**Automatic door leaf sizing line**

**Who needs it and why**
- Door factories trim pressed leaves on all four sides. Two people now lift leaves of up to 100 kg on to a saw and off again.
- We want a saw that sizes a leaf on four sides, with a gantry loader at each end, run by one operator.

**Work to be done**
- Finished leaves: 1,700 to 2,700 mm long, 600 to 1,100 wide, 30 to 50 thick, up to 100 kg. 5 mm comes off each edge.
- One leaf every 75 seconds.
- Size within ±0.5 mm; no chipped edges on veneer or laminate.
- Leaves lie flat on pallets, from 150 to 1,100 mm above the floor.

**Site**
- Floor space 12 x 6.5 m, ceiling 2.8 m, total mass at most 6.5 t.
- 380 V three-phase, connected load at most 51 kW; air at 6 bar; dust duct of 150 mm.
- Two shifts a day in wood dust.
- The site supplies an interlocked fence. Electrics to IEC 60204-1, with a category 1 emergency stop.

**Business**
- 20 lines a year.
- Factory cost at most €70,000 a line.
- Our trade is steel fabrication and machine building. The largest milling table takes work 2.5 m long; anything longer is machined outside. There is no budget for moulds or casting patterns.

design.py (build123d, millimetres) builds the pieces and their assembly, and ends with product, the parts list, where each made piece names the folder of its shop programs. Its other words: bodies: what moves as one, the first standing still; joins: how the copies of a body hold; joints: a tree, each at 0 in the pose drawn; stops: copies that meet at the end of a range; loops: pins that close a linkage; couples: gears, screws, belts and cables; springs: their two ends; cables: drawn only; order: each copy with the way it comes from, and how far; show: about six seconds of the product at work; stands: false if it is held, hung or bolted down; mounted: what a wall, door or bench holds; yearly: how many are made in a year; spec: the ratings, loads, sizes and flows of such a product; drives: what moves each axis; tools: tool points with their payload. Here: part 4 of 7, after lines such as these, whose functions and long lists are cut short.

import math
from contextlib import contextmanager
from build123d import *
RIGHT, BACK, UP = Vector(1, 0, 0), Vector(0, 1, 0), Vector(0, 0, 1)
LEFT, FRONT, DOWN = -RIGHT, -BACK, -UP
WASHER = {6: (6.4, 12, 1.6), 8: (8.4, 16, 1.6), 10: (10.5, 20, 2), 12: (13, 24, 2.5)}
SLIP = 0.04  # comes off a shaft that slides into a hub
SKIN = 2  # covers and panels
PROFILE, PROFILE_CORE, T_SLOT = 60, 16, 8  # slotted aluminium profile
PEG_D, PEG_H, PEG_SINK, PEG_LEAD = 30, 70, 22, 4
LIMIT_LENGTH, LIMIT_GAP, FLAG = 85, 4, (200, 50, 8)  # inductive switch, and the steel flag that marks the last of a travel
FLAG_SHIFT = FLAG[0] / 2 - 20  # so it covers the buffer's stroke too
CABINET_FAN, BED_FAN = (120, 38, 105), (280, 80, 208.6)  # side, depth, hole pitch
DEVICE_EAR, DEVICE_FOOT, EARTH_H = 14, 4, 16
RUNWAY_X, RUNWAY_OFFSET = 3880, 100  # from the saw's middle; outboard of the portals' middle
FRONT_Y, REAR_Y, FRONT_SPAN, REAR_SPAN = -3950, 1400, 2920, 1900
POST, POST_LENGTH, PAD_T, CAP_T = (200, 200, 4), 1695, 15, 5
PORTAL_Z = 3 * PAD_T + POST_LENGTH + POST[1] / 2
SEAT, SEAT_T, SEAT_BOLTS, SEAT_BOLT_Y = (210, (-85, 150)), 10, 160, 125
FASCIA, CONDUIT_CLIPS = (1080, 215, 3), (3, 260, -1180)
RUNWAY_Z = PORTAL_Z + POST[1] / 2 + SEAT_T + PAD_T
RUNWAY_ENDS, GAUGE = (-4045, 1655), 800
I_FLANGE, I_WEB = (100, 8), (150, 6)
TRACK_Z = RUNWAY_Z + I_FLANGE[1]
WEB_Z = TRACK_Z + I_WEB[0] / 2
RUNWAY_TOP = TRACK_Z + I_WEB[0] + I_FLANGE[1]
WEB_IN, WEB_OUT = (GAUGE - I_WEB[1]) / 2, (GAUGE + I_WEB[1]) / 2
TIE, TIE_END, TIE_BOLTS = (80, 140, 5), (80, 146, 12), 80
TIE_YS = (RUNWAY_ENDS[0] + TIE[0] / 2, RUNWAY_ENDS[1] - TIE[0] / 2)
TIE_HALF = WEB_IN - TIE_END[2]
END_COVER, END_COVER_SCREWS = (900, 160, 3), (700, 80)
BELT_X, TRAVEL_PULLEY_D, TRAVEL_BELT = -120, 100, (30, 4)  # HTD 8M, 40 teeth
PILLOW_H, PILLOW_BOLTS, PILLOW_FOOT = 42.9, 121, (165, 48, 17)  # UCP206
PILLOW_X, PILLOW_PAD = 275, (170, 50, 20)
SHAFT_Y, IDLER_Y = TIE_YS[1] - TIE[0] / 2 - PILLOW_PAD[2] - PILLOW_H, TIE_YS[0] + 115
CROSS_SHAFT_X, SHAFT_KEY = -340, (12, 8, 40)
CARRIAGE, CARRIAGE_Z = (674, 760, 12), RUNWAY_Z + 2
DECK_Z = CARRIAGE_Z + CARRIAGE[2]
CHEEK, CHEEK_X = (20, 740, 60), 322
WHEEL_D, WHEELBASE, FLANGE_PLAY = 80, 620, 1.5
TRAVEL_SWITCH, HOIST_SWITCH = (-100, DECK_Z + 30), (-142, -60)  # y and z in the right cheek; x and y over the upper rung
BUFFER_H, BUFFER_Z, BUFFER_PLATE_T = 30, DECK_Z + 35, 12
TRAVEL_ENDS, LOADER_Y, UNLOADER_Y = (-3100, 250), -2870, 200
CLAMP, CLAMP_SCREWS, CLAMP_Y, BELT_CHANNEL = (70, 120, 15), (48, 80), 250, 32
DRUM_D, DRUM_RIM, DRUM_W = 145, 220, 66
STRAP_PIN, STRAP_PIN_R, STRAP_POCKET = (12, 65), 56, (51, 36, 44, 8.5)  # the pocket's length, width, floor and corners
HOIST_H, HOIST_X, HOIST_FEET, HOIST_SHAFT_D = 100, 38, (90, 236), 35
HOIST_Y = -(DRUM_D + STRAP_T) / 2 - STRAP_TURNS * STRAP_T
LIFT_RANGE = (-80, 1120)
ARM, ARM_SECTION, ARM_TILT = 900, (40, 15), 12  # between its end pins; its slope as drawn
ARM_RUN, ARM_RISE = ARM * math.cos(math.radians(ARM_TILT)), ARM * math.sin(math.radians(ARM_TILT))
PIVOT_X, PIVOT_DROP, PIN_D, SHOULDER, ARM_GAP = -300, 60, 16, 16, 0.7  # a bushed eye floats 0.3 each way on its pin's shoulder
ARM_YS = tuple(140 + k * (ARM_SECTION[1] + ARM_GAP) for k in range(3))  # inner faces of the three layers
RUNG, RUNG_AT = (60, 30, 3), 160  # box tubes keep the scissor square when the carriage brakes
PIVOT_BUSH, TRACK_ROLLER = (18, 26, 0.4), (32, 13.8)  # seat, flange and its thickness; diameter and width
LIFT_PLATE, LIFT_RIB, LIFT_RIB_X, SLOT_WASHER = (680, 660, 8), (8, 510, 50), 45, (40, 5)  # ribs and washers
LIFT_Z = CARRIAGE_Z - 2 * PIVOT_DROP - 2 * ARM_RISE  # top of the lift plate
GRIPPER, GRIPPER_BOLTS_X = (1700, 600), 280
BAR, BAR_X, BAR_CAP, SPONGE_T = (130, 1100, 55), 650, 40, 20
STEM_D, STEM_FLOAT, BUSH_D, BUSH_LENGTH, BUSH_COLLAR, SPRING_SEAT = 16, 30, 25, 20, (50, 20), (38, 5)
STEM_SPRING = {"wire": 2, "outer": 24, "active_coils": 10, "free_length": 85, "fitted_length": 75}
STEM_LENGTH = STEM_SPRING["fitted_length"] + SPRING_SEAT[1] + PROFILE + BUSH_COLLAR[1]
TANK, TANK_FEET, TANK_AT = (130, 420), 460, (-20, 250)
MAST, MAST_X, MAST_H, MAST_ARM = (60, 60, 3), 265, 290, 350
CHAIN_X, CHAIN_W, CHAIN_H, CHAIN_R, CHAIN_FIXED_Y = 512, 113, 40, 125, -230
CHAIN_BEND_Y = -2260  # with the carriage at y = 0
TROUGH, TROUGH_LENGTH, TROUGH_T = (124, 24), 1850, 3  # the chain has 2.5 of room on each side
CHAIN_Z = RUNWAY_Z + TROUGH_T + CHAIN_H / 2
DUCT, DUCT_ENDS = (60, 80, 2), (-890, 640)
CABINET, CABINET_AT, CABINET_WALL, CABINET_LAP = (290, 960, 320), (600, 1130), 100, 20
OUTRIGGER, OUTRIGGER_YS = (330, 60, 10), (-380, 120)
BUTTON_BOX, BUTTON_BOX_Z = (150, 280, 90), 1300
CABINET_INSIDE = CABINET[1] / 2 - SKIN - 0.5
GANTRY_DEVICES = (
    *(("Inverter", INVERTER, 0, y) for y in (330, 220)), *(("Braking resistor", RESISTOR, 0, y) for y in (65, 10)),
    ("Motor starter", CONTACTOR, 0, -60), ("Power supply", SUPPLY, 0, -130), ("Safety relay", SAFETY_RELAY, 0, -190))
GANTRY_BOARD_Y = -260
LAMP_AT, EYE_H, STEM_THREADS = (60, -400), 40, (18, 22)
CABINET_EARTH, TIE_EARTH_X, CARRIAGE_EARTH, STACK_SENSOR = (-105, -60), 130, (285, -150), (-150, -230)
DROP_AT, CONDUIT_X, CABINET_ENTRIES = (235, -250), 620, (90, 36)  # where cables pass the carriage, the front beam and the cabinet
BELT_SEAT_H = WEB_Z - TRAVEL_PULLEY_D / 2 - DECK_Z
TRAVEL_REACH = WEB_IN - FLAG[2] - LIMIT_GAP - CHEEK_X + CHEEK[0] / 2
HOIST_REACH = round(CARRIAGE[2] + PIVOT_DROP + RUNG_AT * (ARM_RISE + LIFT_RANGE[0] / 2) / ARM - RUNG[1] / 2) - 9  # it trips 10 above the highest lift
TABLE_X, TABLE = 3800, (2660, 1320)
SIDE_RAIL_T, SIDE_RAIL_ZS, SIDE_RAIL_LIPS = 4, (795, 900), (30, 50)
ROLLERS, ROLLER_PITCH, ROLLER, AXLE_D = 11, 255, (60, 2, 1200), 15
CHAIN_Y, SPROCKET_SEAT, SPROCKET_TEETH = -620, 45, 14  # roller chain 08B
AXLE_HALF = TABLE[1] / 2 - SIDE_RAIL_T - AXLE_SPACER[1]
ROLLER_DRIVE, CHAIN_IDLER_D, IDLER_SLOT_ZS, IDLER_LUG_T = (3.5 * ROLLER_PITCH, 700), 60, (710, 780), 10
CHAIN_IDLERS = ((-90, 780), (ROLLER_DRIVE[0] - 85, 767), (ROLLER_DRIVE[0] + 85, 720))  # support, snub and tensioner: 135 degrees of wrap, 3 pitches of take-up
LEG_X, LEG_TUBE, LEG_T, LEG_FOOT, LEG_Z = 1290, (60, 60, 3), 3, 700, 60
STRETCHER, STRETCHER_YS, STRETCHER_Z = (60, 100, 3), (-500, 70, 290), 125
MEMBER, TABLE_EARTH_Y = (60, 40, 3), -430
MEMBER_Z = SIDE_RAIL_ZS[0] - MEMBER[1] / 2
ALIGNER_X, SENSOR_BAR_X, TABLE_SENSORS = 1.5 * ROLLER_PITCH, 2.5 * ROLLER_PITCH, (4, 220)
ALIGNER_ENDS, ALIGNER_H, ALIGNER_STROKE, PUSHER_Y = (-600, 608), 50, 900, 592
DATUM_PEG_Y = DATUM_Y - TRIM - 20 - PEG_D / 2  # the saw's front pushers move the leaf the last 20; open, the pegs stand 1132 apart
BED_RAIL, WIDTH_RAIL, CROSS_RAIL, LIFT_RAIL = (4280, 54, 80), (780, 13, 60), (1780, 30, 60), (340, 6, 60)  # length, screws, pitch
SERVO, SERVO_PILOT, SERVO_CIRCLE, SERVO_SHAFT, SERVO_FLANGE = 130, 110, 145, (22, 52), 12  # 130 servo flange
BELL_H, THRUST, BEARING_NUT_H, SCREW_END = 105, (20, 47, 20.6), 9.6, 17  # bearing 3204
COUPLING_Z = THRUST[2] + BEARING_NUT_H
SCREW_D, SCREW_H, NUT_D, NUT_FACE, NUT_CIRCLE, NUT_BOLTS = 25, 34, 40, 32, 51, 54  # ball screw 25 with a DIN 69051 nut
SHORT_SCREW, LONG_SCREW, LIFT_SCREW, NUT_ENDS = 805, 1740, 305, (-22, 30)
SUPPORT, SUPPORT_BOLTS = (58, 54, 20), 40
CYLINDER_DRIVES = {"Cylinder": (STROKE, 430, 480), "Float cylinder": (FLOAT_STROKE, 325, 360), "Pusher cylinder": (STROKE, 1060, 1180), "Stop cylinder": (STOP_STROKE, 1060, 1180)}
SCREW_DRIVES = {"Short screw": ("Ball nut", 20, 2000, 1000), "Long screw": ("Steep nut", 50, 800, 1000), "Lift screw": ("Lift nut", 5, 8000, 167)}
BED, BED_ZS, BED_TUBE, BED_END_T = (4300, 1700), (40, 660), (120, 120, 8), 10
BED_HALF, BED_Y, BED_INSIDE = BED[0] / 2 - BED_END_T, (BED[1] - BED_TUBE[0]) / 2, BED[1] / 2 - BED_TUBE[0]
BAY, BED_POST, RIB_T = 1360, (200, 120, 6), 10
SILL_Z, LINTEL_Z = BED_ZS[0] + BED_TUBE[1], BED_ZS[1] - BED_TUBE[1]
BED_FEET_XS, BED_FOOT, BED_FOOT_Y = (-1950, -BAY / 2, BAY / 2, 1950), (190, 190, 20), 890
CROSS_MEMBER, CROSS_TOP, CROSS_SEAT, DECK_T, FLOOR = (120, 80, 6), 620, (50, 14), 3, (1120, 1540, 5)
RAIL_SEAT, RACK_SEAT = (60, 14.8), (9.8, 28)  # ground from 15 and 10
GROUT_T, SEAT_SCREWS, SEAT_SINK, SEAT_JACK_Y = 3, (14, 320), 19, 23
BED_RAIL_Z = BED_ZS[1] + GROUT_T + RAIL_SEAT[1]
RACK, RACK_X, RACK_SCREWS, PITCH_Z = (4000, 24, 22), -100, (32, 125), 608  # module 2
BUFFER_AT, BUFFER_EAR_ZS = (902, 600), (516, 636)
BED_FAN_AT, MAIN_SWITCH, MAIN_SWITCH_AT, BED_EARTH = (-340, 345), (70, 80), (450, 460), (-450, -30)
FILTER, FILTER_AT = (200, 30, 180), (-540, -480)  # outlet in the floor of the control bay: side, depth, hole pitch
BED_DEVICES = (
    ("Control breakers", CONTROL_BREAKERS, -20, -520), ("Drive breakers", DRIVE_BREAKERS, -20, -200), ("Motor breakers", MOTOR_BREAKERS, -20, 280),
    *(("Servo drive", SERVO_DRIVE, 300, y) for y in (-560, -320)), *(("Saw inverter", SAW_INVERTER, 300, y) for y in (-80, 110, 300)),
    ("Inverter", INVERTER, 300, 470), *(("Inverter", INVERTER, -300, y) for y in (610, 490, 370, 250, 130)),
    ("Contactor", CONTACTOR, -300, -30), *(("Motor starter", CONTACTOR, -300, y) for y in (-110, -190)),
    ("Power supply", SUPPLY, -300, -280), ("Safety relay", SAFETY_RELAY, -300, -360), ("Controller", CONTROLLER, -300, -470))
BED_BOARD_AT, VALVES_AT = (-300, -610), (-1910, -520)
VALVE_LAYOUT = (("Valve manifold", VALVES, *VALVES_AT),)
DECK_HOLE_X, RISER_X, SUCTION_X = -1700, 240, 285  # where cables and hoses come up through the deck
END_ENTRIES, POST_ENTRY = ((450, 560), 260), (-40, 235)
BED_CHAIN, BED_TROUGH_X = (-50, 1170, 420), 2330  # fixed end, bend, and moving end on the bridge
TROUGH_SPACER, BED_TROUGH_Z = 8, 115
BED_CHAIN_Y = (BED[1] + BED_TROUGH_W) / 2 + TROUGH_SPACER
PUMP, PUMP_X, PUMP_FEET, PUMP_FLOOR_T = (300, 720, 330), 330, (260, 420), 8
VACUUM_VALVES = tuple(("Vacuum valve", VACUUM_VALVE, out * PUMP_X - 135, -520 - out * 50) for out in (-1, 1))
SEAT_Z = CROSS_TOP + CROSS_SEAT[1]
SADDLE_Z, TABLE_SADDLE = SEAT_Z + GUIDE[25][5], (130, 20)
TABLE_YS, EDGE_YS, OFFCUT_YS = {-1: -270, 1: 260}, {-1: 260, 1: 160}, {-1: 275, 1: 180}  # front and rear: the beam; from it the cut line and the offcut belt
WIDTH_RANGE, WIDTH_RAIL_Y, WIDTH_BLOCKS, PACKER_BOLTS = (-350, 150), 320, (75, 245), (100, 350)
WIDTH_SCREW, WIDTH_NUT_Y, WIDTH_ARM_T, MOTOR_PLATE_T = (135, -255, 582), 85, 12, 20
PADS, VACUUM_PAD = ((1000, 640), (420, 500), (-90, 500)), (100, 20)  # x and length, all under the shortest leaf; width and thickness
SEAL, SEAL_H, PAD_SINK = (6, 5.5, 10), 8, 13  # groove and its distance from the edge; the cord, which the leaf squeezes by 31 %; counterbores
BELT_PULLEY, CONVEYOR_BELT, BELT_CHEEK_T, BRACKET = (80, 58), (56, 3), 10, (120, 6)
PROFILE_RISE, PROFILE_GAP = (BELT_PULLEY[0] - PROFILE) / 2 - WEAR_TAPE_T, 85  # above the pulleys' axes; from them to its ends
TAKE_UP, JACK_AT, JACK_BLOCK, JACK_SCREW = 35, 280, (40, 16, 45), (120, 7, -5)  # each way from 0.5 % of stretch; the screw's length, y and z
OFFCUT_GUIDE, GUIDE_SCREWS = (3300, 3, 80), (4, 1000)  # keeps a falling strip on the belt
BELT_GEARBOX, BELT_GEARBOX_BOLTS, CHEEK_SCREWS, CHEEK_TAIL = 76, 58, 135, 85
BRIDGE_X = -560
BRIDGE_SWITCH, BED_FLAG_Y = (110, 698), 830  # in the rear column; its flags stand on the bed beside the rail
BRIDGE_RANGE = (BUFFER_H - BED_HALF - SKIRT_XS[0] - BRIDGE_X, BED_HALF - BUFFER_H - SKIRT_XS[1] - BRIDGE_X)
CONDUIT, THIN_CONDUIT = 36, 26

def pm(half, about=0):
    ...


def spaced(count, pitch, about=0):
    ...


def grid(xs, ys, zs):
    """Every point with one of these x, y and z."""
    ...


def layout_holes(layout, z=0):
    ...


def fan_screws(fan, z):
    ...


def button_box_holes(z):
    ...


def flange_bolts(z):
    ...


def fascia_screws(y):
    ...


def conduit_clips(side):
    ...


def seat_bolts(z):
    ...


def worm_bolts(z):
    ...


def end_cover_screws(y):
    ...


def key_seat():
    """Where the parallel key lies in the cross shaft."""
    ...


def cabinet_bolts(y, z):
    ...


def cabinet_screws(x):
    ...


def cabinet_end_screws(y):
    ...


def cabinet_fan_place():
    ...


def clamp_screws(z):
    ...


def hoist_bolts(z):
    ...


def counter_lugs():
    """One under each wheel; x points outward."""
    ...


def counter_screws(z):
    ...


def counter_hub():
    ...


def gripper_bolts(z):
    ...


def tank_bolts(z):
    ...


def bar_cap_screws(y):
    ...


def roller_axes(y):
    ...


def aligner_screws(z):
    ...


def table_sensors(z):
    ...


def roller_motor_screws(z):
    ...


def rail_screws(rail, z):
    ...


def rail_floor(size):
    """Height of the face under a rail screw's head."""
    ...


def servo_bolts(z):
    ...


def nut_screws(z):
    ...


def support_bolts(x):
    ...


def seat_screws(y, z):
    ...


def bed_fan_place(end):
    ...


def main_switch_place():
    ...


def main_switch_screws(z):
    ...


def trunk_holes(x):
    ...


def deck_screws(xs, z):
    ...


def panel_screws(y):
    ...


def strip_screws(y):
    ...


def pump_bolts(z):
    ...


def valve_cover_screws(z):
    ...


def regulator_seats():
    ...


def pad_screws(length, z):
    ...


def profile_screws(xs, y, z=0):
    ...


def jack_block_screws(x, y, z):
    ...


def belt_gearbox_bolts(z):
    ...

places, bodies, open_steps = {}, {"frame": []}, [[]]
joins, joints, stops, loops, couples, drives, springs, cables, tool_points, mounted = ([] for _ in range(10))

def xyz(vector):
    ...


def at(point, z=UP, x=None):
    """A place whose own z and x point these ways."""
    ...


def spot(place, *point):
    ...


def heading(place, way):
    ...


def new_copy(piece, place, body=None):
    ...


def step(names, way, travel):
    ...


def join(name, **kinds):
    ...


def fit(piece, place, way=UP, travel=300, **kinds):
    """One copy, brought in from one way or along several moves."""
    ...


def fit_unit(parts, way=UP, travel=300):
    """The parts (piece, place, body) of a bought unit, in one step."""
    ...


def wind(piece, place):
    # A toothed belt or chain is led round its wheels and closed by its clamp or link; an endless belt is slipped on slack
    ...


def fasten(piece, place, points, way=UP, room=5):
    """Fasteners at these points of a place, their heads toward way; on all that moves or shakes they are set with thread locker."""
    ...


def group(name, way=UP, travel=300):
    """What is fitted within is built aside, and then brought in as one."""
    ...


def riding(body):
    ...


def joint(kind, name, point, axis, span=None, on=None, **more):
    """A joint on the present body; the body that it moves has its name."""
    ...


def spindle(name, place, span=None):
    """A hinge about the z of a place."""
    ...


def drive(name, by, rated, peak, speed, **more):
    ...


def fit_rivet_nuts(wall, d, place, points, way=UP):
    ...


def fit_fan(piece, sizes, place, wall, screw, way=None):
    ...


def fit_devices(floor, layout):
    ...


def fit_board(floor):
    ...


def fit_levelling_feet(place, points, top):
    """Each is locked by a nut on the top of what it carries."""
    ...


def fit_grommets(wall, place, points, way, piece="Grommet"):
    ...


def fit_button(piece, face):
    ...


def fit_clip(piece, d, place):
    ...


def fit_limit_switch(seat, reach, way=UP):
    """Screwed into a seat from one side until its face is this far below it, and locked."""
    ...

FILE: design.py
def fit_portal(tag, side, y, span, beam):
    """Two posts and their beam; all welds of the line are MIG fillets."""
    middle = Pos(side * (RUNWAY_X - RUNWAY_OFFSET), y, 0)
    outward = Rot(0, 0, 90 - 90 * side)
    for x in pm(span / 2):
        foot = middle * Pos(x, 0, 0)
        with group(f"{tag} post {len(mounted) + 1}"):
            mounted.append(fit("Foot plate", foot))
            post = fit("Switch post" if y == FRONT_Y and x * side < 0 else "Post", foot * Pos(0, 0, PAD_T) * outward * Rot(0, 0, 180), weld=mounted[-1])
            fit("Post flange", foot * Pos(0, 0, PAD_T + POST_LENGTH), weld=post)
            if post.startswith("Switch"):
                fit_rivet_nuts(post, 6, station_place(side), button_box_holes(0))
    with group(f"{tag} {beam.lower()}"):
        tube = fit(beam, middle * Pos(0, 0, PORTAL_Z) * outward)
        for end in (-1, 1):
            fit("Beam cap", middle * at((end * ((span + POST[0]) / 2 - CAP_T), 0, PORTAL_Z), RIGHT * end), RIGHT * end, weld=tube)
            fit("Post flange", middle * Pos(end * span / 2, 0, 2 * PAD_T + POST_LENGTH), DOWN, weld=tube)
            fit("Runway seat", seat_place(side, end, y), weld=tube)
            if y == FRONT_Y:
                fit_grommets(tube, middle, grid(side * (RUNWAY_OFFSET - CONDUIT_X), end * POST[0] / 2, PORTAL_Z), BACK * end)
    for x in pm(span / 2):
        fasten("Bolt M16x50", middle * Pos(x, 0, 0), flange_bolts(3 * PAD_T + POST_LENGTH))
        fasten("Nut M16", middle * Pos(x, 0, 0), flange_bolts(PAD_T + POST_LENGTH), DOWN)
    for clip in conduit_clips(-side) * (y == FRONT_Y):
        fit_clip("Conduit clip", THIN_CONDUIT, middle * Pos(0, 0, PORTAL_Z) * outward * clip)


def station_place(side):
    return at((side * (RUNWAY_X - RUNWAY_OFFSET - (FRONT_SPAN + POST[0]) / 2), FRONT_Y, BUTTON_BOX_Z), LEFT * side, FRONT * side)


def seat_place(side, end, y):
    return Pos(side * RUNWAY_X + end * GAUGE / 2, y, RUNWAY_Z - PAD_T - SEAT_T) * Rot(0, 0, 0 if y == FRONT_Y else 180)


def fit_runway(tag, side):
    """Both I-beams; gives the rear buffers."""
    runway, buffers = Pos(side * RUNWAY_X, 0, 0), []
    for end in (-1, 1):
        line = runway * Pos(end * GAUGE / 2, 0, 0)
        stop = runway * at((end * CHEEK_X, TRAVEL_ENDS[1] + CHEEK[1] / 2 + BUFFER_H, BUFFER_Z), FRONT, RIGHT * end)
        with group(f"{tag} runway beam {(end + 3) // 2}"):
            lower = fit("Runway flange", line * Pos(0, 0, RUNWAY_Z))
            web = fit("Drive web" if end < 0 else "Runway web", line * Pos(0, 0, WEB_Z), weld=lower)
            rib = fit("Buffer plate", stop * Pos(0, 0, -BUFFER_PLATE_T / 2) * Rot(90 - 90 * end, 0, 0), weld=[web, lower])
            if end > 0:
                for y, inward in zip(TRAVEL_ENDS, (1, -1)):
                    fit("Limit flag", runway * at((WEB_IN, y + TRAVEL_SWITCH[0] + inward * FLAG_SHIFT, TRAVEL_SWITCH[1]), LEFT), LEFT, weld=web)
                for k in (1, 2):
                    fit("Chain trough", runway * Pos(CHAIN_X, CHAIN_FIXED_Y - k * TROUGH_LENGTH, RUNWAY_Z), RIGHT, weld=lower)
                for y in OUTRIGGER_YS:
                    fit("Outrigger", runway * Pos(CABINET_AT[0], CABINET_AT[1] + y, TRACK_Z + OUTRIGGER[2]), weld=lower)
            upper = fit("Runway flange", line * Pos(0, 0, RUNWAY_TOP - I_FLANGE[1]), weld=[web, rib])
            if end > 0:
                fit("Cable duct", line * Pos((I_FLANGE[0] + DUCT[0]) / 2, 0, RUNWAY_TOP + 10 - DUCT[1] / 2), weld=upper)
            for y in (FRONT_Y, REAR_Y):
                fit("Runway shoe", seat_place(side, end, y) * Pos(0, 0, SEAT_T), DOWN, weld=lower)
            buffers.append(fit("Buffer", stop, FRONT, 20))
    return buffers


def fit_tie(tag, runway, rear):
    """A tie between the webs; the front one carries the idler's lug and the buffers."""
    y, struts = TIE_YS[rear], [runway * at((x, TRAVEL_ENDS[0] - CHEEK[1] / 2 - BUFFER_H, BUFFER_Z), BACK) for x in pm(CHEEK_X)]
    with group(f"{tag} tie {rear + 1}", BACK if rear else FRONT, 700):
        tube = fit("Rear tie" if rear else "Front tie", runway * Pos(0, y, WEB_Z))
        for end in (-1, 1):
            fit("Tie end", runway * at((end * TIE_HALF, y, WEB_Z), RIGHT * end), RIGHT * end, weld=tube)
        if rear:
            for x in pm(PILLOW_X):
                fit("Pillow pad", runway * Pos(x, y - TIE[0] / 2, WEB_Z), FRONT, weld=tube)
            fasten("Earth stud", runway, grid(TIE_EARTH_X, y, WEB_Z + TIE[1] / 2))
        else:
            fit("Idler lug", runway * at((BELT_X - 25, IDLER_Y, WEB_Z), RIGHT), BACK, weld=tube)
            for strut in struts:
                fit("Buffer strut", strut, BACK, weld=tube)
    for end in (-1, 1):
        fasten("Bolt M12x20", runway, grid(end * WEB_OUT, y, pm(TIE_BOLTS / 2, WEB_Z)), RIGHT * end)
    return [] if rear else [fit("Buffer", strut, BACK, 20) for strut in struts]


def fit_bushes(eyes, pivot, layer):
    for side, eye in zip((-1, 1), eyes):
        fit("Pivot bush", pivot * at(BACK * side * ARM_YS[layer], BACK * side), FRONT * side, 20, press=eye)


def fit_scissor_mounts(base, pivot, lug_layer, track_layer, way):
    upright, lugs = Rot(90 + 90 * way.Z, 0, 0), []
    for side in (-1, 1):
        lugs.append(fit("Pivot lug", pivot * Pos(PIVOT_X, side * (ARM_YS[lug_layer] + ARM_SECTION[1] / 2), 0) * upright, way, weld=base))
        fit("Slot track", pivot * Pos(0, side * (ARM_YS[track_layer] + ARM_SECTION[1] / 2), 0) * upright, way, weld=base)
    fit_bushes(lugs, pivot * Pos(PIVOT_X, 0, 0), lug_layer)


def fit_carriage(tag, car):
    """The carriage with its wheels and hoist; gives the cheek that meets the buffers."""
    deck = fit("Carriage plate", car * Pos(0, 0, CARRIAGE_Z))
    cheeks = [fit(piece, car * Pos(x, 0, DECK_Z), weld=deck) for piece, x in zip(("Carriage cheek", "Switch cheek"), pm(CHEEK_X))]
    fit_scissor_mounts(deck, car * Pos(0, 0, CARRIAGE_Z - PIVOT_DROP), 1, 2, DOWN)
    fit_grommets(deck, car, grid(*DROP_AT, CARRIAGE_Z), DOWN, "Large grommet")
    fasten("Earth stud", car, grid(*CARRIAGE_EARTH, DECK_Z))
    mast = fit("Chain mast", car * Pos(MAST_X, 0, DECK_Z), weld=deck)
    fit("Chain arm", car * Pos(MAST_X - MAST[0] / 2 - 5, 0, DECK_Z + MAST_H + MAST[1] / 2), weld=mast)
    for k, point in enumerate(grid(pm(CHEEK_X + CHEEK[0] / 2), pm(WHEELBASE / 2), TRACK_Z + WHEEL_D / 2), 1):
        out = RIGHT if point.X > 0 else LEFT
        hub = car * at(point, out)
        fit_unit([("Wheel stud", hub), ("Wheel", hub, spindle(f"{tag} wheel {k}", hub))], out)
    fit_limit_switch(car * at((CHEEK_X - CHEEK[0] / 2, *TRAVEL_SWITCH), LEFT), TRAVEL_REACH)
    fit_limit_switch(car * Pos(*HOIST_SWITCH, DECK_Z), HOIST_REACH)
    hoist = car * at((HOIST_X, HOIST_Y, DECK_Z + HOIST_H), LEFT, FRONT)
    per_degree = math.radians(-HOIST_Y)
    winch = spindle(f"{tag} drum", hoist, [round(v / per_degree, 1) for v in LIFT_RANGE])
    with group(f"{tag} hoist", UP, 500):
        motor = fit_unit([("Hoist motor", hoist), ("Hoist shaft", hoist, winch)])
        with riding(winch):
            drum = fit("Hoist drum", hoist * Pos(0, 0, HOIST_X - DRUM_W / 2), LEFT)
            fit("End washer", hoist * Pos(0, 0, HOIST_X + DRUM_W / 2), LEFT)
            fasten("Screw M10x25", hoist, grid(0, 0, HOIST_X + DRUM_W / 2 + 5))
            fit("Strap pin", hoist * Pos(0, STRAP_PIN_R, HOIST_X - DRUM_W / 2), LEFT, 80, press=drum)
    fasten("Screw M10x25", car, hoist_bolts(DECK_Z + 14))
    fit("Belt seat", car * Pos(BELT_X, CLAMP_Y, DECK_Z))
    couples.append({"follows": f"{tag} lift", "drive": winch, "ratio": round(per_degree, 4), "drum": drum})  # it falls by 7 % as the strap runs off
    drive(winch, motor, 290, 520, 210, brake=True)
    return cheeks[0]


def fit_counter_rollers(tag, car):
    for k, lug in enumerate(counter_lugs(), 1):
        hub = car * lug * counter_hub()
        with group(f"{tag} counter lug {k}", DOWN, 100):
            fit("Counter lug", car * lug)
            fit_unit([("Counter stud", hub), ("Counter roller", hub, spindle(f"{tag} counter roller {k}", hub))], heading(hub, UP))
        fasten("Screw M8x25", car * lug, counter_screws(CARRIAGE[2]))


def fit_travel_drive(tag, runway, car, travel):
    idler = runway * at((BELT_X - 25, IDLER_Y, WEB_Z), RIGHT)
    idle = spindle(f"{tag} idler", idler)
    _, return_pulley = fit_unit([("Idler stud", idler), ("Travel idler", idler, idle)], RIGHT, 60)
    fasten("Nut M16", idler, grid(0, 0, -12), DOWN)
    on_shaft = lambda x: runway * at((x, SHAFT_Y, WEB_Z), RIGHT)
    turning = spindle(f"{tag} cross shaft", on_shaft(0))
    with group(f"{tag} shaft line", [FRONT * 200, RIGHT * 36, UP * 300]):
        with riding(turning):
            shaft = fit("Cross shaft", on_shaft(CROSS_SHAFT_X))
            fit("Shaft key", on_shaft(CROSS_SHAFT_X) * key_seat().location, BACK)
            pulley = fit("Travel pulley", on_shaft(BELT_X - 18), LEFT)
            fasten("Set screw M8x12", on_shaft(BELT_X - 18), grid(-32 + SLIP / 2, 0, 44), LEFT)
        for end in (-1, 1):
            pillow = runway * at((end * PILLOW_X, SHAFT_Y, WEB_Z), RIGHT * end)
            fit_unit([("Pillow block", pillow), ("Pillow ring", pillow, turning)], RIGHT * end)
            with riding(turning):
                fasten("Set screw M5x6", pillow, grid(-21 + SLIP / 2, 0, 17), LEFT)
        with riding(turning):
            coupling = fit("Shaft coupling", on_shaft(CROSS_SHAFT_X), LEFT, clamp=shaft)
    for piece, out in (("Washer M12", 0), ("Screw M12x35", WASHER[12][2])):
        for point in grid(pm(PILLOW_X), SHAFT_Y + PILLOW_H - PILLOW_FOOT[2] - out, pm(PILLOW_BOLTS / 2, WEB_Z)):
            fit(piece, runway * at(point, FRONT), [FRONT * 150, UP * 300])
    motor = fit_unit([("Travel motor", on_shaft(-WEB_OUT)), ("Travel motor shaft", on_shaft(-WEB_OUT), turning)], LEFT)
    join(coupling, clamp=motor[1])
    fasten("Screw M8x20", on_shaft(-WEB_IN), worm_bolts(0), room=65)
    belt = wind("Travel belt", runway * Pos(BELT_X, 0, WEB_Z) * Rot(0, 0, 90))
    with riding(travel):
        jaw = car * Pos(BELT_X, CLAMP_Y, DECK_Z + BELT_SEAT_H)
        clamp = fit("Belt clamp", jaw, [LEFT * 80, UP * 300])
        fasten("Screw M8x45", jaw, clamp_screws(CLAMP[2]))
    # The belt's ends are clamped to the carriage; the pulley's pitch circle of 101.9 is taken as 100
    couples.append({"follows": turning, "drive": travel, "ratio": round(math.degrees(2 / TRAVEL_PULLEY_D), 4), "between": [pulley, clamp], "belt": belt})
    couples.append({"follows": idle, "drive": turning, "between": [return_pulley, pulley], "belt": belt})
    drive(travel, motor, 1700, 3000, 750, brake=True)


def fit_scissor(tag, car, travel, lift):
    """Four ladder frames and the lift plate, pinned with shoulder screws."""
    top, near, far = CARRIAGE_Z - PIVOT_DROP, PIVOT_X, PIVOT_X + ARM_RUN
    pin = lambda x, level: spot(car, x, 0, top - level * ARM_RISE)
    middle = (near + far) / 2

    def pins(body, x, level, layer):
        with riding(body):
            for side in (-1, 1):
                fasten("Shoulder screw", Pos(pin(x, level)), grid(0, side * (ARM_YS[layer] - ARM_GAP + SHOULDER), 0), BACK * side)

    def rollers(body, level, layer):
        # Each roller is drawn as one ring, loose on its pin
        for side in (-1, 1):
            hub = at(pin(far, level) + BACK * side * (ARM_YS[layer] + (ARM_SECTION[1] - TRACK_ROLLER[1]) / 2), BACK * side)
            with riding(body):
                fit("Track roller", hub, BACK * side, 40)
        pins(body, far, level, layer)

    def ladder(name, on, hinge, start, end, layer, way):
        along = (pin(*end) - pin(*start)).normalized()
        place = at(pin(*start), along.cross(BACK), along)
        body = joint("hinge", f"{tag} {name}", pin(*hinge), BACK, on=on)
        with riding(body), group(body, way, 400):
            rungs = [new_copy(("Inner rung", "Outer rung")[layer], place * Pos(x, 0, 0)) for x in (RUNG_AT, ARM - RUNG_AT)[:2 - layer]]
            arms = [new_copy(("Inner arm", "Outer arm")[layer], place * Pos(0, y, 0)) for y in pm(ARM_YS[layer] + ARM_SECTION[1] / 2)]
            for names in (arms[:1], rungs, arms[1:]):
                step(names, BACK, 100)
            for rung in rungs:
                join(rung, weld=arms)
            for x in (ARM / 2, ARM) * layer:
                fit_bushes(arms, place * Pos(x, 0, 0), layer)
        return body

    first = ladder("upper inner arms", travel, (near, 0), (near, 0), (far, 1), 0, DOWN)
    pins(first, near, 0, 1)
    second = ladder("upper outer arms", first, (middle, 0.5), (far, 0), (near, 1), 1, RIGHT)
    pins(first, middle, 0.5, 1)
    rollers(second, 0, 2)
    fourth = ladder("lower inner arms", second, (near, 1), (far, 2), (near, 1), 0, DOWN)
    pins(fourth, near, 1, 1)
    third = ladder("lower outer arms", first, (far, 1), (near, 2), (far, 1), 1, DOWN)
    pins(first, far, 1, 1)
    pins(fourth, middle, 1.5, 1)
    with riding(lift), group(f"{tag} lift plate", DOWN):
        base = fit("Lift plate", car * Pos(0, 0, LIFT_Z))
        for x in pm(LIFT_RIB_X):
            fit("Lift rib", car * Pos(x, 0, LIFT_Z - LIFT_PLATE[2]), DOWN, weld=base)
        fit_scissor_mounts(base, car * Pos(0, 0, LIFT_Z + PIVOT_DROP), 2, 1, UP)
        fit("Strap eye", car * Pos(0, 0, LIFT_Z))
        fasten("Lock nut M12", car, grid(0, 0, LIFT_Z - LIFT_PLATE[2]), DOWN)
    pins(third, near, 2, 2)
    rollers(fourth, 2, 1)
    for pair, point, slot in (((travel, second), (far, 0), True), ((lift, third), (near, 2), False), ((lift, fourth), (far, 2), True)):
        loops.append({"between": list(pair), "at": xyz(pin(*point)), "axis": xyz(BACK), **({"type": "slot", "along": xyz(RIGHT)} if slot else {})})


def fit_gripper(tag, car, lift):
    top = car * Pos(0, 0, LIFT_Z - LIFT_PLATE[2])  # of the rails
    bushes = {}
    for y in pm(GRIPPER[1] / 2):
        with group(f"{tag} gripper rail {1 + (y > 0)}", DOWN):
            rail = fit("Gripper rail", top * Pos(0, y, -PROFILE / 2))
            for x in pm(BAR_X):
                bushes[x, y] = [fit("Stem bush", top * Pos(x, y, 0), press=rail), fit("Stop bush", top * at((x, y, -PROFILE), DOWN), DOWN, press=rail)]
    washer_t = SLOT_WASHER[1]
    fasten("Slot washer", top, gripper_bolts(-PROFILE), DOWN)
    fasten("Screw M8x80", top, gripper_bolts(-PROFILE - washer_t), DOWN)
    for x in pm((GRIPPER[0] - PROFILE) / 2):
        fit("Gripper end", top * Pos(x, 0, PROFILE / 2) * Rot(0, 0, 90))
        for piece, way in (("Screw M8x140", UP), ("Nut M8", DOWN)):
            fasten("Slot washer", top, grid(x, pm(GRIPPER[1] / 2), way.Z * PROFILE), way)
            fasten(piece, top, grid(x, pm(GRIPPER[1] / 2), way.Z * (PROFILE + washer_t)), way)
    fasten("Sensor", top, grid(*STACK_SENSOR, 0), DOWN)  # finds the top of the stack
    fit("Vacuum tank", car * Pos(*TANK_AT, LIFT_Z), [UP * 5, BACK * 300])
    fasten("Screw M8x16", car * Pos(*TANK_AT, LIFT_Z), tank_bolts(8))
    for k, x in enumerate(pm(BAR_X), 1):
        bar = top * Pos(x, 0, BUSH_COLLAR[1] - STEM_LENGTH)
        floating = joint("slide", f"{tag} bar {k}", bar.position, UP, (0, STEM_FLOAT))
        with riding(floating):
            with group(floating, DOWN, 220):
                body = fit("Sponge bar", bar)
                fit("Sponge", bar, DOWN, glue=body)
                for end in (bar, bar * Rot(0, 0, 180)):
                    fit("Bar cap", end, heading(end, BACK))
                    fasten("Screw M5x40", end, bar_cap_screws(BAR[1] / 2 + BAR_CAP - 8), BACK)
                for y in pm(GRIPPER[1] / 2):
                    fit("Stem", bar * Pos(0, y, -STEM_THREADS[0]))
                    springs.append({"copy": fit("Stem spring", bar * Pos(0, y, 0)), "from": [floating, xyz(spot(bar, 0, y, 0))], "to": [lift, xyz(spot(bar, 0, y, STEM_SPRING["fitted_length"]))]})
            washers = fasten("Washer M12", bar, grid(0, pm(GRIPPER[1] / 2), STEM_LENGTH))
            fasten("Lock nut M12", bar, grid(0, pm(GRIPPER[1] / 2), STEM_LENGTH + WASHER[12][2]))
        for end, face, bush in zip((0, STEM_FLOAT), (washers[0], body), bushes[x, -GRIPPER[1] / 2]):
            stops.append({"joint": floating, "at": end, "between": [face, bush]})
    tool_points.append({"on": body, "at": xyz(spot(bar, -BAR_X, 0, -BAR[2] - SPONGE_T)), "payload_kg": 100})


def fit_cabinet(tag, runway):
    base = runway * Pos(*CABINET_AT, TRACK_Z + OUTRIGGER[2])
    with group(f"{tag} cabinet base"):
        floor = fit("Cabinet base", base)
        for end in (-1, 1):
            fit_grommets(floor, base, grid(spaced(3, CABINET_ENTRIES[0]), end * CABINET_INSIDE, CABINET_ENTRIES[1]), BACK * end, "Large grommet")
        fit_rivet_nuts(floor, 5, base, layout_holes(GANTRY_DEVICES, 3) + grid(*CABINET_EARTH, 3))
        fit_rivet_nuts(floor, 5, base, cabinet_screws(CABINET[0] / 2 - SKIN), RIGHT)
        fit_rivet_nuts(floor, 5, base, cabinet_end_screws(SKIN - CABINET[1] / 2), FRONT)
        fasten("Earth stud", base, grid(*CABINET_EARTH, 3))
    fasten("Screw M8x12", base, cabinet_bolts(OUTRIGGER_YS, 3))
    fit_devices(base * Pos(0, 0, 3), GANTRY_DEVICES)
    fit_board(base * Pos(0, GANTRY_BOARD_Y, 3))
    with group(f"{tag} cabinet hood"):
        hood = fit("Cabinet hood", base)
        for end, piece in ((-1, "Cabinet end"), (1, "Cabinet back")):
            fit(piece, base * Pos(0, end * (CABINET[1] - SKIN) / 2, 0), BACK * end, weld=hood)
        fit_fan("Cabinet fan", CABINET_FAN, base * Pos(0, (CABINET[1] - SKIN) / 2, 0) * cabinet_fan_place(), SKIN, "Button screw M4x10")
        fit_button("Signal lamp", base * Pos(*LAMP_AT, CABINET[2]))
    fasten("Button screw M5x10", base, cabinet_screws(CABINET[0] / 2), RIGHT)
    fasten("Button screw M5x10", base, cabinet_end_screws(-CABINET[1] / 2), FRONT)


def fit_cable_chain(piece, slide, span, bend):
    """The bend rolls along its trough at half the speed of the slide."""
    with riding(joint("slide", f"{slide} chain", bend.position, Vector(*map(abs, heading(bend, BACK))), [end / 2 for end in span], on="frame", lifts_off=True)):
        fit(piece, bend, heading(bend, UP), 100)
    couples.append({"follows": f"{slide} chain", "drive": slide, "ratio": 0.5, "cable": True})


def fit_gantry(tag, side, carriage_y):
    runway = Pos(side * RUNWAY_X, 0, 0)
    car = runway * Pos(0, carriage_y, 0)
    fit_portal(tag, side, FRONT_Y, FRONT_SPAN, "Front beam")
    fit_portal(tag, side, REAR_Y, REAR_SPAN, "Rear beam")
    span = [y - carriage_y for y in TRAVEL_ENDS]
    travel = joint("slide", f"{tag} travel", spot(car, 0, 0, DECK_Z), BACK, span)
    with group(f"{tag} runway"):
        rear_buffers = fit_runway(tag, side)
        fit_tie(tag, runway, True)
        with riding(travel), group(f"{tag} carriage", FRONT, carriage_y - RUNWAY_ENDS[0] + CARRIAGE[1]):
            cheek = fit_carriage(tag, car)
        front_buffers = fit_tie(tag, runway, False)
    for end in (-1, 1):
        for y in (FRONT_Y, REAR_Y):
            fasten("Washer M12", seat_place(side, end, y), seat_bolts(0), DOWN)
            fasten("Bolt M12x25", seat_place(side, end, y), seat_bolts(-WASHER[12][2]), DOWN)
    fit_cable_chain("Cable chain", travel, span, runway * Pos(CHAIN_X, CHAIN_BEND_Y + carriage_y / 2, CHAIN_Z + CHAIN_R))
    stops.extend({"joint": travel, "at": end, "between": [cheek, buffers[0]]} for end, buffers in zip(span, (front_buffers, rear_buffers)))
    with riding(travel):
        fit_counter_rollers(tag, car)
    fit_travel_drive(tag, runway, car, travel)
    lift = joint("cord", f"{tag} lift", spot(car, 0, 0, CARRIAGE_Z), DOWN, LIFT_RANGE, on=travel)
    fit_scissor(tag, car, travel, lift)
    with riding(lift):
        fit_gripper(tag, car, lift)
    fit_cabinet(tag, runway)
    for piece, face, screws in (("End cover", runway * Pos(0, RUNWAY_ENDS[0], WEB_Z), end_cover_screws(-END_COVER[2])), ("Fascia", runway * Pos(0, FRONT_Y - POST[0] / 2, PORTAL_Z), fascia_screws(-FASCIA[2]))):
        fit(piece, face, FRONT)
        fasten("Button screw M4x10", face, screws, FRONT)
    station = station_place(side)
    fit_unit([("Button box", station), ("Button box front", station)], LEFT * side)
    fasten("Screw M6x16", station, button_box_holes(3))


def fit_table_frame(table, toward):
    heads, plates = [], []
    for end in (-1, 1):
        leg = table * Pos(end * LEG_X, 0, 0)
        with group(f"table leg {len(places.get('Leg foot', ())) + 1}", RIGHT):
            foot = fit("Leg foot", leg * Pos(0, 0, LEG_Z))
            plates.append(fit("Leg plate", leg * Pos(-end * (LEG_TUBE[0] + LEG_T) / 2, 0, 0), weld=foot))
            for turn in (0, 180):
                fit("Leg edge", leg * Rot(0, 0, turn), weld=plates[-1])
            heads.append(fit("Leg head", leg * Pos(0, 0, SIDE_RAIL_ZS[0] - LEG_TUBE[1] / 2), weld=plates[-1]))
            fit("Leg plate", leg * Pos(end * (LEG_TUBE[0] + LEG_T) / 2, 0, 0), RIGHT * end, weld=[foot, heads[-1]])
        if end < 0:
            stretchers = [fit("Stretcher", table * Pos(0, y, STRETCHER_Z), RIGHT, weld=plates[0]) for y in STRETCHER_YS]
    join(plates[1], weld=stretchers)
    rails = [fit("Side rail", table * Rot(0, 0, turn), weld=heads) for turn in (0, 180)]
    for piece, x in (("Aligner member", -ALIGNER_X), ("Aligner member", ALIGNER_X), ("Sensor member", SENSOR_BAR_X), ("Motor member", ROLLER_DRIVE[0])):
        member = fit(piece, table * Pos(toward * x, 0, MEMBER_Z), DOWN, 100, weld=rails)
        if piece == "Aligner member":
            fit("Member end", table * Pos(toward * x, 12 - TABLE[1] / 2, SIDE_RAIL_ZS[0]), FRONT, weld=member)
            fit_rivet_nuts(member, 6, table * Pos(toward * x, 0, 0), aligner_screws(SIDE_RAIL_ZS[0]))
    fit_rivet_nuts(member, 5, table, grid(toward * ROLLER_DRIVE[0], TABLE_EARTH_Y, SIDE_RAIL_ZS[0]))
    fasten("Earth stud", table, grid(toward * ROLLER_DRIVE[0], TABLE_EARTH_Y, SIDE_RAIL_ZS[0]))
    for x, _ in CHAIN_IDLERS:
        fit("Chain idler lug", table * Pos(toward * x, CHAIN_Y - 22, SIDE_RAIL_ZS[0]), DOWN, 100, weld=rails[0])
    fit_levelling_feet(table, grid(pm(LEG_X), pm(LEG_FOOT - 30), 0), LEG_Z + LEG_TUBE[1] / 2)


def fit_roller_table(tag, side):
    table, toward = Pos(side * TABLE_X, 0, 0), -side
    with group(f"{tag} frame"):
        fit_table_frame(table, toward)
    gearbox = table * at((toward * ROLLER_DRIVE[0], CHAIN_Y + 35, ROLLER_DRIVE[1]), FRONT, RIGHT * toward)
    turning = joint("hinge", f"{tag} drive", gearbox.position, BACK)
    sprockets = {}
    for k, point in enumerate(roller_axes(0), 1):
        rolling = joint("hinge", f"{tag} roller {k}", spot(table, point), BACK)
        off_leg = [LEFT * math.copysign(100, point.X)] * (k in (1, ROLLERS))
        with group(rolling, [*off_leg, DOWN * 250, FRONT * 1500]):
            with riding(rolling):
                tube = fit("Roller tube", table * at(point + FRONT * ROLLER[2] / 2, BACK))
            races = []
            for piece, way in (("Roller cap", BACK), ("Sprocket cap", FRONT)):
                sprockets[rolling], race = fit_unit([(piece, table * at(point, way), rolling), ("Roller race", table * at(point, way))], way, 60)
                join(sprockets[rolling], press=tube)
                races.append(race)
            fit("Roller axle", table * at(point, BACK), BACK, TABLE[1], glue=races)  # retaining compound
    for way in (FRONT, BACK):
        for point in roller_axes(way.Y * AXLE_HALF):  # the rear spacers are cut to suit the frame as welded
            fit("Axle spacer", table * at(point, way), [RIGHT * 60, -way * 80, UP * 100])
        fasten("Button screw M8x40", table, roller_axes(way.Y * TABLE[1] / 2), way)
    for k, (x, z) in enumerate(CHAIN_IDLERS, 1):
        hub = table * at((toward * x, CHAIN_Y - 22, z), BACK)
        fit_unit([("Chain idler stud", hub), ("Chain idler", hub, spindle(f"{tag} idler {k}", hub))], [BACK * 70, DOWN * 150, FRONT * 300])
        fasten("Nut M16", hub, grid(0, 0, -IDLER_LUG_T), DOWN)
    with group(turning, DOWN, 200):
        motor = fit_unit([("Roller motor", gearbox), ("Roller motor shaft", gearbox, turning)])
        with riding(turning):
            driver = fit("Drive sprocket", gearbox, FRONT)
            fasten("Set screw M8x10", gearbox, grid(-20 + SLIP / 2, 0, 18), LEFT)
    fasten("Screw M8x16", table * Pos(toward * ROLLER_DRIVE[0], 0, 0), roller_motor_screws(SIDE_RAIL_ZS[0] - MEMBER[1] + MEMBER[2]), room=MEMBER[1])
    drive(turning, motor, 30, 55, 1270)
    chain = wind("Roller chain", table * Pos(0, CHAIN_Y, 0) * Rot(0, 0, 90 + 90 * side))
    couples.extend({"follows": rolling, "drive": turning, "between": [wheel, driver], "belt": chain} for rolling, wheel in sprockets.items())
    for k, x in enumerate(pm(ALIGNER_X), 1):
        base = table * Pos(x, 0, SIDE_RAIL_ZS[0])
        pushing = joint("slide", f"{tag} aligner {k}", spot(base, 0, PUSHER_Y - 80, 21), FRONT, (0, ALIGNER_STROKE))
        drive(pushing, fit_unit([("Aligner", base), ("Aligner slider", base, pushing)]), 430, 480, 500)
        fasten("Screw M6x55", base, aligner_screws(ALIGNER_H - 6))
        fit_peg(base * Pos(0, DATUM_PEG_Y, ALIGNER_H))
        with riding(pushing):
            fit_peg(base * Pos(0, PUSHER_Y, 70))
    fasten("Sensor", table * Pos(toward * SENSOR_BAR_X, 0, 0), table_sensors(SIDE_RAIL_ZS[0]))


def fit_peg(place):
    fit("Peg", place)
    fasten("Screw M10x60", place, grid(0, 0, PEG_H - PEG_SINK), room=25)


def facing(out):
    """Turns what is drawn for the rear side to the front when out is -1."""
    return Rot(0, 0, 90 - 90 * out)


def fit_rail(piece, size, sizes, place):
    fit(piece, place, heading(place, UP), 100)
    fasten("Screw M8x30" if size == 35 else "Screw M6x25", place, rail_screws(sizes, rail_floor(size)), room=15)


def fit_blocks(piece, sizes, place, xs):
    """Guide blocks, run on from the rail's -x end."""
    for x in sorted(xs, reverse=True):
        fit(piece, place * Pos(x, 0, 0), heading(place, LEFT), sizes[0] / 2 + x + 60)


def fit_ball_screw(slide, piece, length, place, nut_at, axis, span, sockets=RIGHT):
    """A ball screw with its nut, bracket, stop collars and far support; z of the place points at the motor, x at the slide."""
    lift, (nut_piece, lead, force, speed) = piece == "Lift screw", SCREW_DRIVES[piece]
    turning, nut_place = spindle(f"{slide} screw", place), place * Pos(0, 0, -nut_at)
    sense = round(heading(place, UP).dot(axis))
    tail = place * Pos(0, 0, -length - SUPPORT[2])
    with group(turning, [heading(place, DOWN) * 75, heading(place, RIGHT) * 200]):
        screw, nut = fit_unit([(piece, place, turning), (nut_piece, nut_place, slide)])
        with riding(slide):
            fit("Nut bracket", nut_place, heading(place, DOWN), length - nut_at + 60)
            fasten("Screw M6x20", nut_place, nut_screws(NUT_ENDS[1]))
        with riding(turning):
            for end, face, way in zip(span[::sense], NUT_ENDS, (DOWN, UP)):
                collar = fit("Stop collar", nut_place * at((0, 0, sense * end + face), way), heading(place, way), 400, clamp=screw)
                stops.append({"joint": slide, "at": end, "between": [nut, collar]})
        if not lift:
            join(fit_unit([("Screw support", tail), ("Support ring", tail, turning)], heading(place, DOWN), 40)[1], press=screw)
    if not lift:
        fasten("Screw M6x65", tail, support_bolts(SUPPORT[0] - SCREW_H), RIGHT)
    couples.append({"follows": turning, "drive": slide, "ratio": -sense * 360 / lead, "between": [screw, nut], "unit": True})
    outward, servo = heading(place, UP), "Brake servo" if lift else "Servo"
    join(fit_unit([("Thrust outer ring", place), ("Thrust inner ring", place, turning)], outward, 80)[1], press=screw)
    with riding(turning):
        fit("Bearing nut", place * Pos(0, 0, THRUST[2]), outward, 80)
        coupling = fit("Servo coupling", place * Pos(0, 0, COUPLING_Z), outward, 80, clamp=screw)
    with group(f"{slide} bell housing", outward, 110):
        fit("Bell housing", place)
        fit("Thrust shim", place * Pos(0, 0, THRUST[2]), -outward, 30)
    flange = place * at((0, 0, BELL_H), DOWN, sockets)
    motor = fit_unit([(servo, flange), (f"{servo} rotor", flange, turning)], outward, 60)
    join(coupling, clamp=motor[1])
    fasten("Screw M8x130", place, servo_bolts(BELL_H + SERVO_FLANGE), room=200)
    drive(slide, motor, force, 3 * force, speed, brake=lift)


def fit_cylinder(piece, name, place, way, extended=False, times=1):
    # Where several cylinders work one joint, the first is named as its drive, with the force of all
    first, (stroke, rated, peak) = name not in bodies, CYLINDER_DRIVES[piece]
    if first:
        joint("slide", name, place.position, heading(place, UP), (-stroke, 0) if extended else (0, stroke))
    parts = fit_unit([(piece, place), (f"{piece} rod", place * Pos(0, 0, stroke * extended), name)], way, 60)
    if first:
        drive(name, parts, rated * times, peak * times, 200)

def fit_bed_frame():
    sills, posts, lintels = {}, {}, {}
    for out in (-1, 1):
        side = Pos(0, out * BED_Y, 0)
        with group(f"bed side {(out + 3) // 2}", BACK):
            sills[out] = fit("Bed beam", side * Pos(0, 0, SILL_Z - BED_TUBE[1] / 2))
            posts[out] = [fit("Entry post" if (x, out) == (-BAY / 2, -1) else "Bed post", side * Pos(x, 0, 0) * facing(-out), weld=sills[out]) for x in spaced(4, BAY)]
            lintels[out] = fit("Upper bed beam", side * Pos(0, 0, LINTEL_Z + BED_TUBE[1] / 2) * facing(-out), weld=posts[out])
            for x in BED_FEET_XS:
                foot = fit("Bed foot", Pos(x, out * BED_FOOT_Y, BED_ZS[0]) * facing(-out), DOWN, weld=sills[out])
                if out < 0:
                    fit("Foot pad", Pos(x, -BED[1] / 2, BED_ZS[0]), FRONT, weld=[sills[out], foot])
            fit("Rack seat", rack_place(out), BACK * out, weld=lintels[out])
            for end, inward in zip(BRIDGE_RANGE * (out > 0), (1, -1)):
                fit("Limit flag", at((BRIDGE_X + end + BRIDGE_SWITCH[0] + inward * FLAG_SHIFT, BED_FLAG_Y, BED_ZS[1] + FLAG[1] / 2), BACK), weld=lintels[out])
            for k in range(out + 1):
                trough = at((BED_TROUGH_X - k * TROUGH_LENGTH, BED_CHAIN_Y, BED_TROUGH_Z), UP, BACK)
                fit("Bed trough", trough, BACK, weld=fit("Trough spacer", trough, BACK, weld=sills[out]))
        if out < 0:
            ribs = [fit("Bay wall" if x == -BAY / 2 else "Bed rib", Pos(x, 0, 0), BACK, weld=post) for x, post in zip(spaced(4, BAY), posts[out])]
            floor = fit("Control floor", Pos(-BAY, 0, SILL_Z), [UP * 20, BACK * BED[1]], weld=sills[out])
    for rib, post in zip(ribs, posts[1]):
        join(rib, weld=post)
    fit("Floor strip", Pos(0, 0, SILL_Z - 30), LEFT, weld=ribs[0])
    join(floor, weld=sills[1])
    fit("Pump floor", Pos(BAY, 0, SILL_Z), [UP * 20, FRONT * BED[1]], weld=sills.values())
    for end, piece in ((-1, "Switch end"), (1, "Bed end")):
        fit(piece, Pos(end * (BED[0] - BED_END_T) / 2, 0, 0), RIGHT * end, weld=[*sills.values(), *lintels.values()])
    for x in spaced(3, BAY):
        member = fit("Cross member", Pos(x, 0, CROSS_TOP - CROSS_MEMBER[1] / 2), weld=lintels.values())
        fit("Cross seat", Pos(x, 0, CROSS_TOP), weld=member)
        if x == 0:
            fit("Width motor plate", width_place(), weld=member)
            fit("Support shelf", width_place() * Pos(0, 0, -SHORT_SCREW - SUPPORT[2]), weld=member)
    fit_levelling_feet(Pos(), grid(BED_FEET_XS, pm(BED_FOOT_Y), 0), BED_ZS[0])


def fit_rail_seat(out):
    top, k = Pos(0, out * BED_Y, BED_ZS[1]), (out + 3) // 2
    with group(f"rail seat {k}"):
        seat = fit("Rail seat", top * Pos(0, 0, GROUT_T))
        fasten("Set screw M6x16", top, seat_screws(pm(SEAT_JACK_Y), 16))
    fasten("Countersunk screw M8x25", top, seat_screws(0, GROUT_T + RAIL_SEAT[1] - SEAT_SINK / 2 + 1.12 * 8))
    grout = new_copy("Seat grout", top)
    open_steps[-1].append({"put": [grout], "in_place": "poured"})
    join(grout, glue=[seat, f"Upper bed beam-{k}"])


def rack_place(out):
    return at((RACK_X, out * BED[1] / 2, PITCH_Z + RACK[2] - 9), BACK * out, LEFT * out)


def width_place():
    return at(WIDTH_SCREW, FRONT, RIGHT)


def fit_bed():
    """The bed with all that lies in it; gives the two front buffers."""
    with group("bed frame"):
        fit_bed_frame()
    for out in (-1, 1):
        fit_grommets("Entry post-1", Pos(-BAY / 2, -BED_Y, 0), grid(POST_ENTRY[0], out * BED_POST[1] / 2, POST_ENTRY[1]), BACK * out)
    floor = Pos(-BAY, 0, SILL_Z + FLOOR[2])
    fit_devices(floor, BED_DEVICES)
    fit_board(floor * Pos(*BED_BOARD_AT))
    fasten("Earth stud", floor, grid(*BED_EARTH, 0))
    fit("Outlet filter", floor * Pos(*FILTER_AT))
    fasten("Screw M5x12", floor * Pos(*FILTER_AT), fan_screws(FILTER, DEVICE_FOOT))
    fit_grommets("Bay wall-1", Pos(), trunk_holes((RIB_T - BAY) / 2), RIGHT, "Trunk grommet")
    past_post = BED_POST[0] + 10
    for end, wall in ((-1, "Switch end-1"), (1, "Bed end-1")):
        middle = Pos(end * (BED[0] - BED_END_T) / 2, 0, 0)
        fit_grommets(wall, middle, grid(end * BED_END_T / 2, *END_ENTRIES), RIGHT * end, "Trunk grommet")
        # Both fans blow filtered air in, which keeps dust out of their bays; they come in behind a front panel, through the rib's window.
        fit_fan("Bed fan", BED_FAN, middle * bed_fan_place(end), BED_END_T, "Button screw M4x20", [LEFT * end * past_post, FRONT * 800])
    switch = Pos((BED_END_T - BED[0]) / 2, 0, 0) * main_switch_place()
    fit("Main switch", switch, [RIGHT * past_post, BACK * 600])
    fit("Main handle", switch, LEFT, 60)
    fasten("Button screw M4x20", switch, main_switch_screws(-BED_END_T - 3), DOWN)
    floor = Pos(BAY, 0, SILL_Z + PUMP_FLOOR_T)
    fit_devices(floor, VACUUM_VALVES)
    for x in pm(PUMP_X):
        fit("Vacuum pump", floor * Pos(x, 0, 0), UP, 600)
        fasten("Screw M8x25", floor * Pos(x, 0, 0), pump_bolts(14))
    for out in (-1, 1):
        fit_rail_seat(out)
        fit_rail("Bed rail", 35, BED_RAIL, Pos(0, out * BED_Y, BED_RAIL_Z))
        fit("Rack", rack_place(out) * Pos(0, 0, RACK_SEAT[0]), BACK * out)
        fasten("Screw M6x25", rack_place(out), grid(spaced(*RACK_SCREWS), 0, RACK_SEAT[0] + RACK[1] - 7))
        for x in spaced(3, BAY):
            face = Pos(x, out * BED[1] / 2, 0) * facing(-out)
            fit("Bed panel", face, BACK * out)
            fasten("Button screw M6x10", face, panel_screws(-SKIN), FRONT)
        for x in spaced(4, BAY):
            face = Pos(x, out * BED[1] / 2, 0) * facing(-out)
            fit("Entry strip" if (x, out) == (-BAY / 2, -1) else "Post strip", face, BACK * out)
            fasten("Button screw M6x10", face, strip_screws(-SKIN), FRONT)
    width = joint("slide", "table width", (0, TABLE_YS[1], SADDLE_Z), BACK, WIDTH_RANGE)
    fit_ball_screw(width, "Short screw", SHORT_SCREW, width_place(), TABLE_YS[1] + WIDTH_NUT_Y - WIDTH_SCREW[1], BACK, WIDTH_RANGE)
    for piece in ("Valve deck", "Left deck", "Screw deck", "Right deck"):
        fit(piece, Pos(0, 0, CROSS_TOP))
    for x in spaced(3, BAY):
        fasten("Button screw M6x10", Pos(), deck_screws(pm(42, x), CROSS_TOP + DECK_T))
        rail = at((x, WIDTH_RAIL_Y, SEAT_Z), UP, BACK)
        fit_rail("Width rail", 25, WIDTH_RAIL, rail)
        with riding(width):
            fit_blocks("Guide block", WIDTH_RAIL, rail, [TABLE_YS[1] + y - WIDTH_RAIL_Y for y in WIDTH_BLOCKS])
    deck = Pos(0, 0, CROSS_TOP + DECK_T)
    fit_rivet_nuts("Valve deck-1", 5, deck, valve_cover_screws(0) + layout_holes(VALVE_LAYOUT))
    fit_grommets("Valve deck-1", deck, grid(DECK_HOLE_X, VALVES_AT[1], 0), UP, "Large grommet")
    fit_devices(deck, VALVE_LAYOUT)
    with group("valve cover"):
        fit("Valve cover", Pos())
        for seat in regulator_seats():  # for 6, 3 and 0.1 bar
            fit("Regulator", Pos(seat), DOWN, 60)
            fit("Button nut", Pos(seat + UP * SKIN), UP, 60)
    fasten("Button screw M5x10", Pos(), valve_cover_screws(CROSS_TOP + DECK_T + SKIN))
    return [fit("Buffer", at((end * BED_HALF, y, BUFFER_AT[1]), LEFT * end), LEFT * end, 30) for y in pm(BUFFER_AT[0]) for end in (-1, 1)][:2]


def fit_conveyor(name, kind, ends, place, out):
    """A belt on its profile, driven at its own -x end; its cheeks lie on its own +y side."""
    half, inward = (ends[1] - ends[0]) / 2, FRONT * out
    gearbox = place * at((-half, PROFILE / 2 + BELT_CHEEK_T, 0), FRONT, LEFT * out)
    hub = place * at((half, PROFILE / 2, 0), FRONT)
    turning, idle = (joint("hinge", title, where.position, BACK) for title, where in ((name, gearbox), (f"{name} return", hub)))
    with group(name):
        middle = place * Pos(0, 0, PROFILE_RISE)
        profile = fit(f"{kind} profile", middle)
        if kind == "Feed":
            fit("Wear tape", middle * Pos(0, 0, PROFILE / 2), glue=profile)
        else:
            fit("Offcut guide", middle * Pos(0, -PROFILE / 2, 0), inward)
            fasten("Screw M8x25", middle, grid(spaced(*GUIDE_SCREWS), -PROFILE / 2 - OFFCUT_GUIDE[1], 0), FRONT)
        for end, piece in ((-1, "Drive cheek"), (1, "Return cheek")):
            fit(piece, place * Pos(end * half, (PROFILE + BELT_CHEEK_T) / 2, 0) * facing(-end), -inward)
        fasten("Screw M8x35", place, profile_screws(pm(half - CHEEK_SCREWS), PROFILE / 2 + BELT_CHEEK_T, PROFILE_RISE), BACK)
        jack = place * Pos(half - JACK_AT, PROFILE / 2, 0)
        fit("Jack block", jack, -inward)
        fasten("Screw M8x40", jack, jack_block_screws(0, JACK_BLOCK[1], PROFILE_RISE), BACK)
        fit("Jack screw", jack * at((JACK_AT - CHEEK_SCREWS - CHEEK_TAIL - JACK_SCREW[0], *JACK_SCREW[1:]), LEFT), LEFT * out, JACK_SCREW[0])
        shaft = gearbox * Rot(0, 0, 90 + 90 * out)
        motor = fit_unit([("Belt motor", gearbox), ("Belt motor shaft", shaft, turning)], -inward)
        fasten("Screw M6x80", gearbox, belt_gearbox_bolts(6 - BELT_GEARBOX), DOWN)
        with riding(turning):
            pulley = fit("Belt pulley", shaft * Pos(0, 0, BELT_CHEEK_T + 1), inward)
            fasten("Set screw M8x12", shaft, grid(-22 + SLIP / 2, 0, BELT_CHEEK_T + PROFILE / 2), LEFT, room=20)
        _, roller = fit_unit([("Return stud", hub), ("Return roller", hub, idle)], inward)
        belt = wind(f"{kind} belt", place)
    couples.append({"follows": idle, "drive": turning, "between": [roller, pulley], "belt": belt})
    drive(turning, motor, 20, 36, 950)


def screw_pad(place, length):
    seat = VACUUM_PAD[1] - PAD_SINK
    fasten("Washer M6", place, pad_screws(length, seat))
    fasten("Screw M6x16", place, pad_screws(length, seat + WASHER[6][2]), room=15)
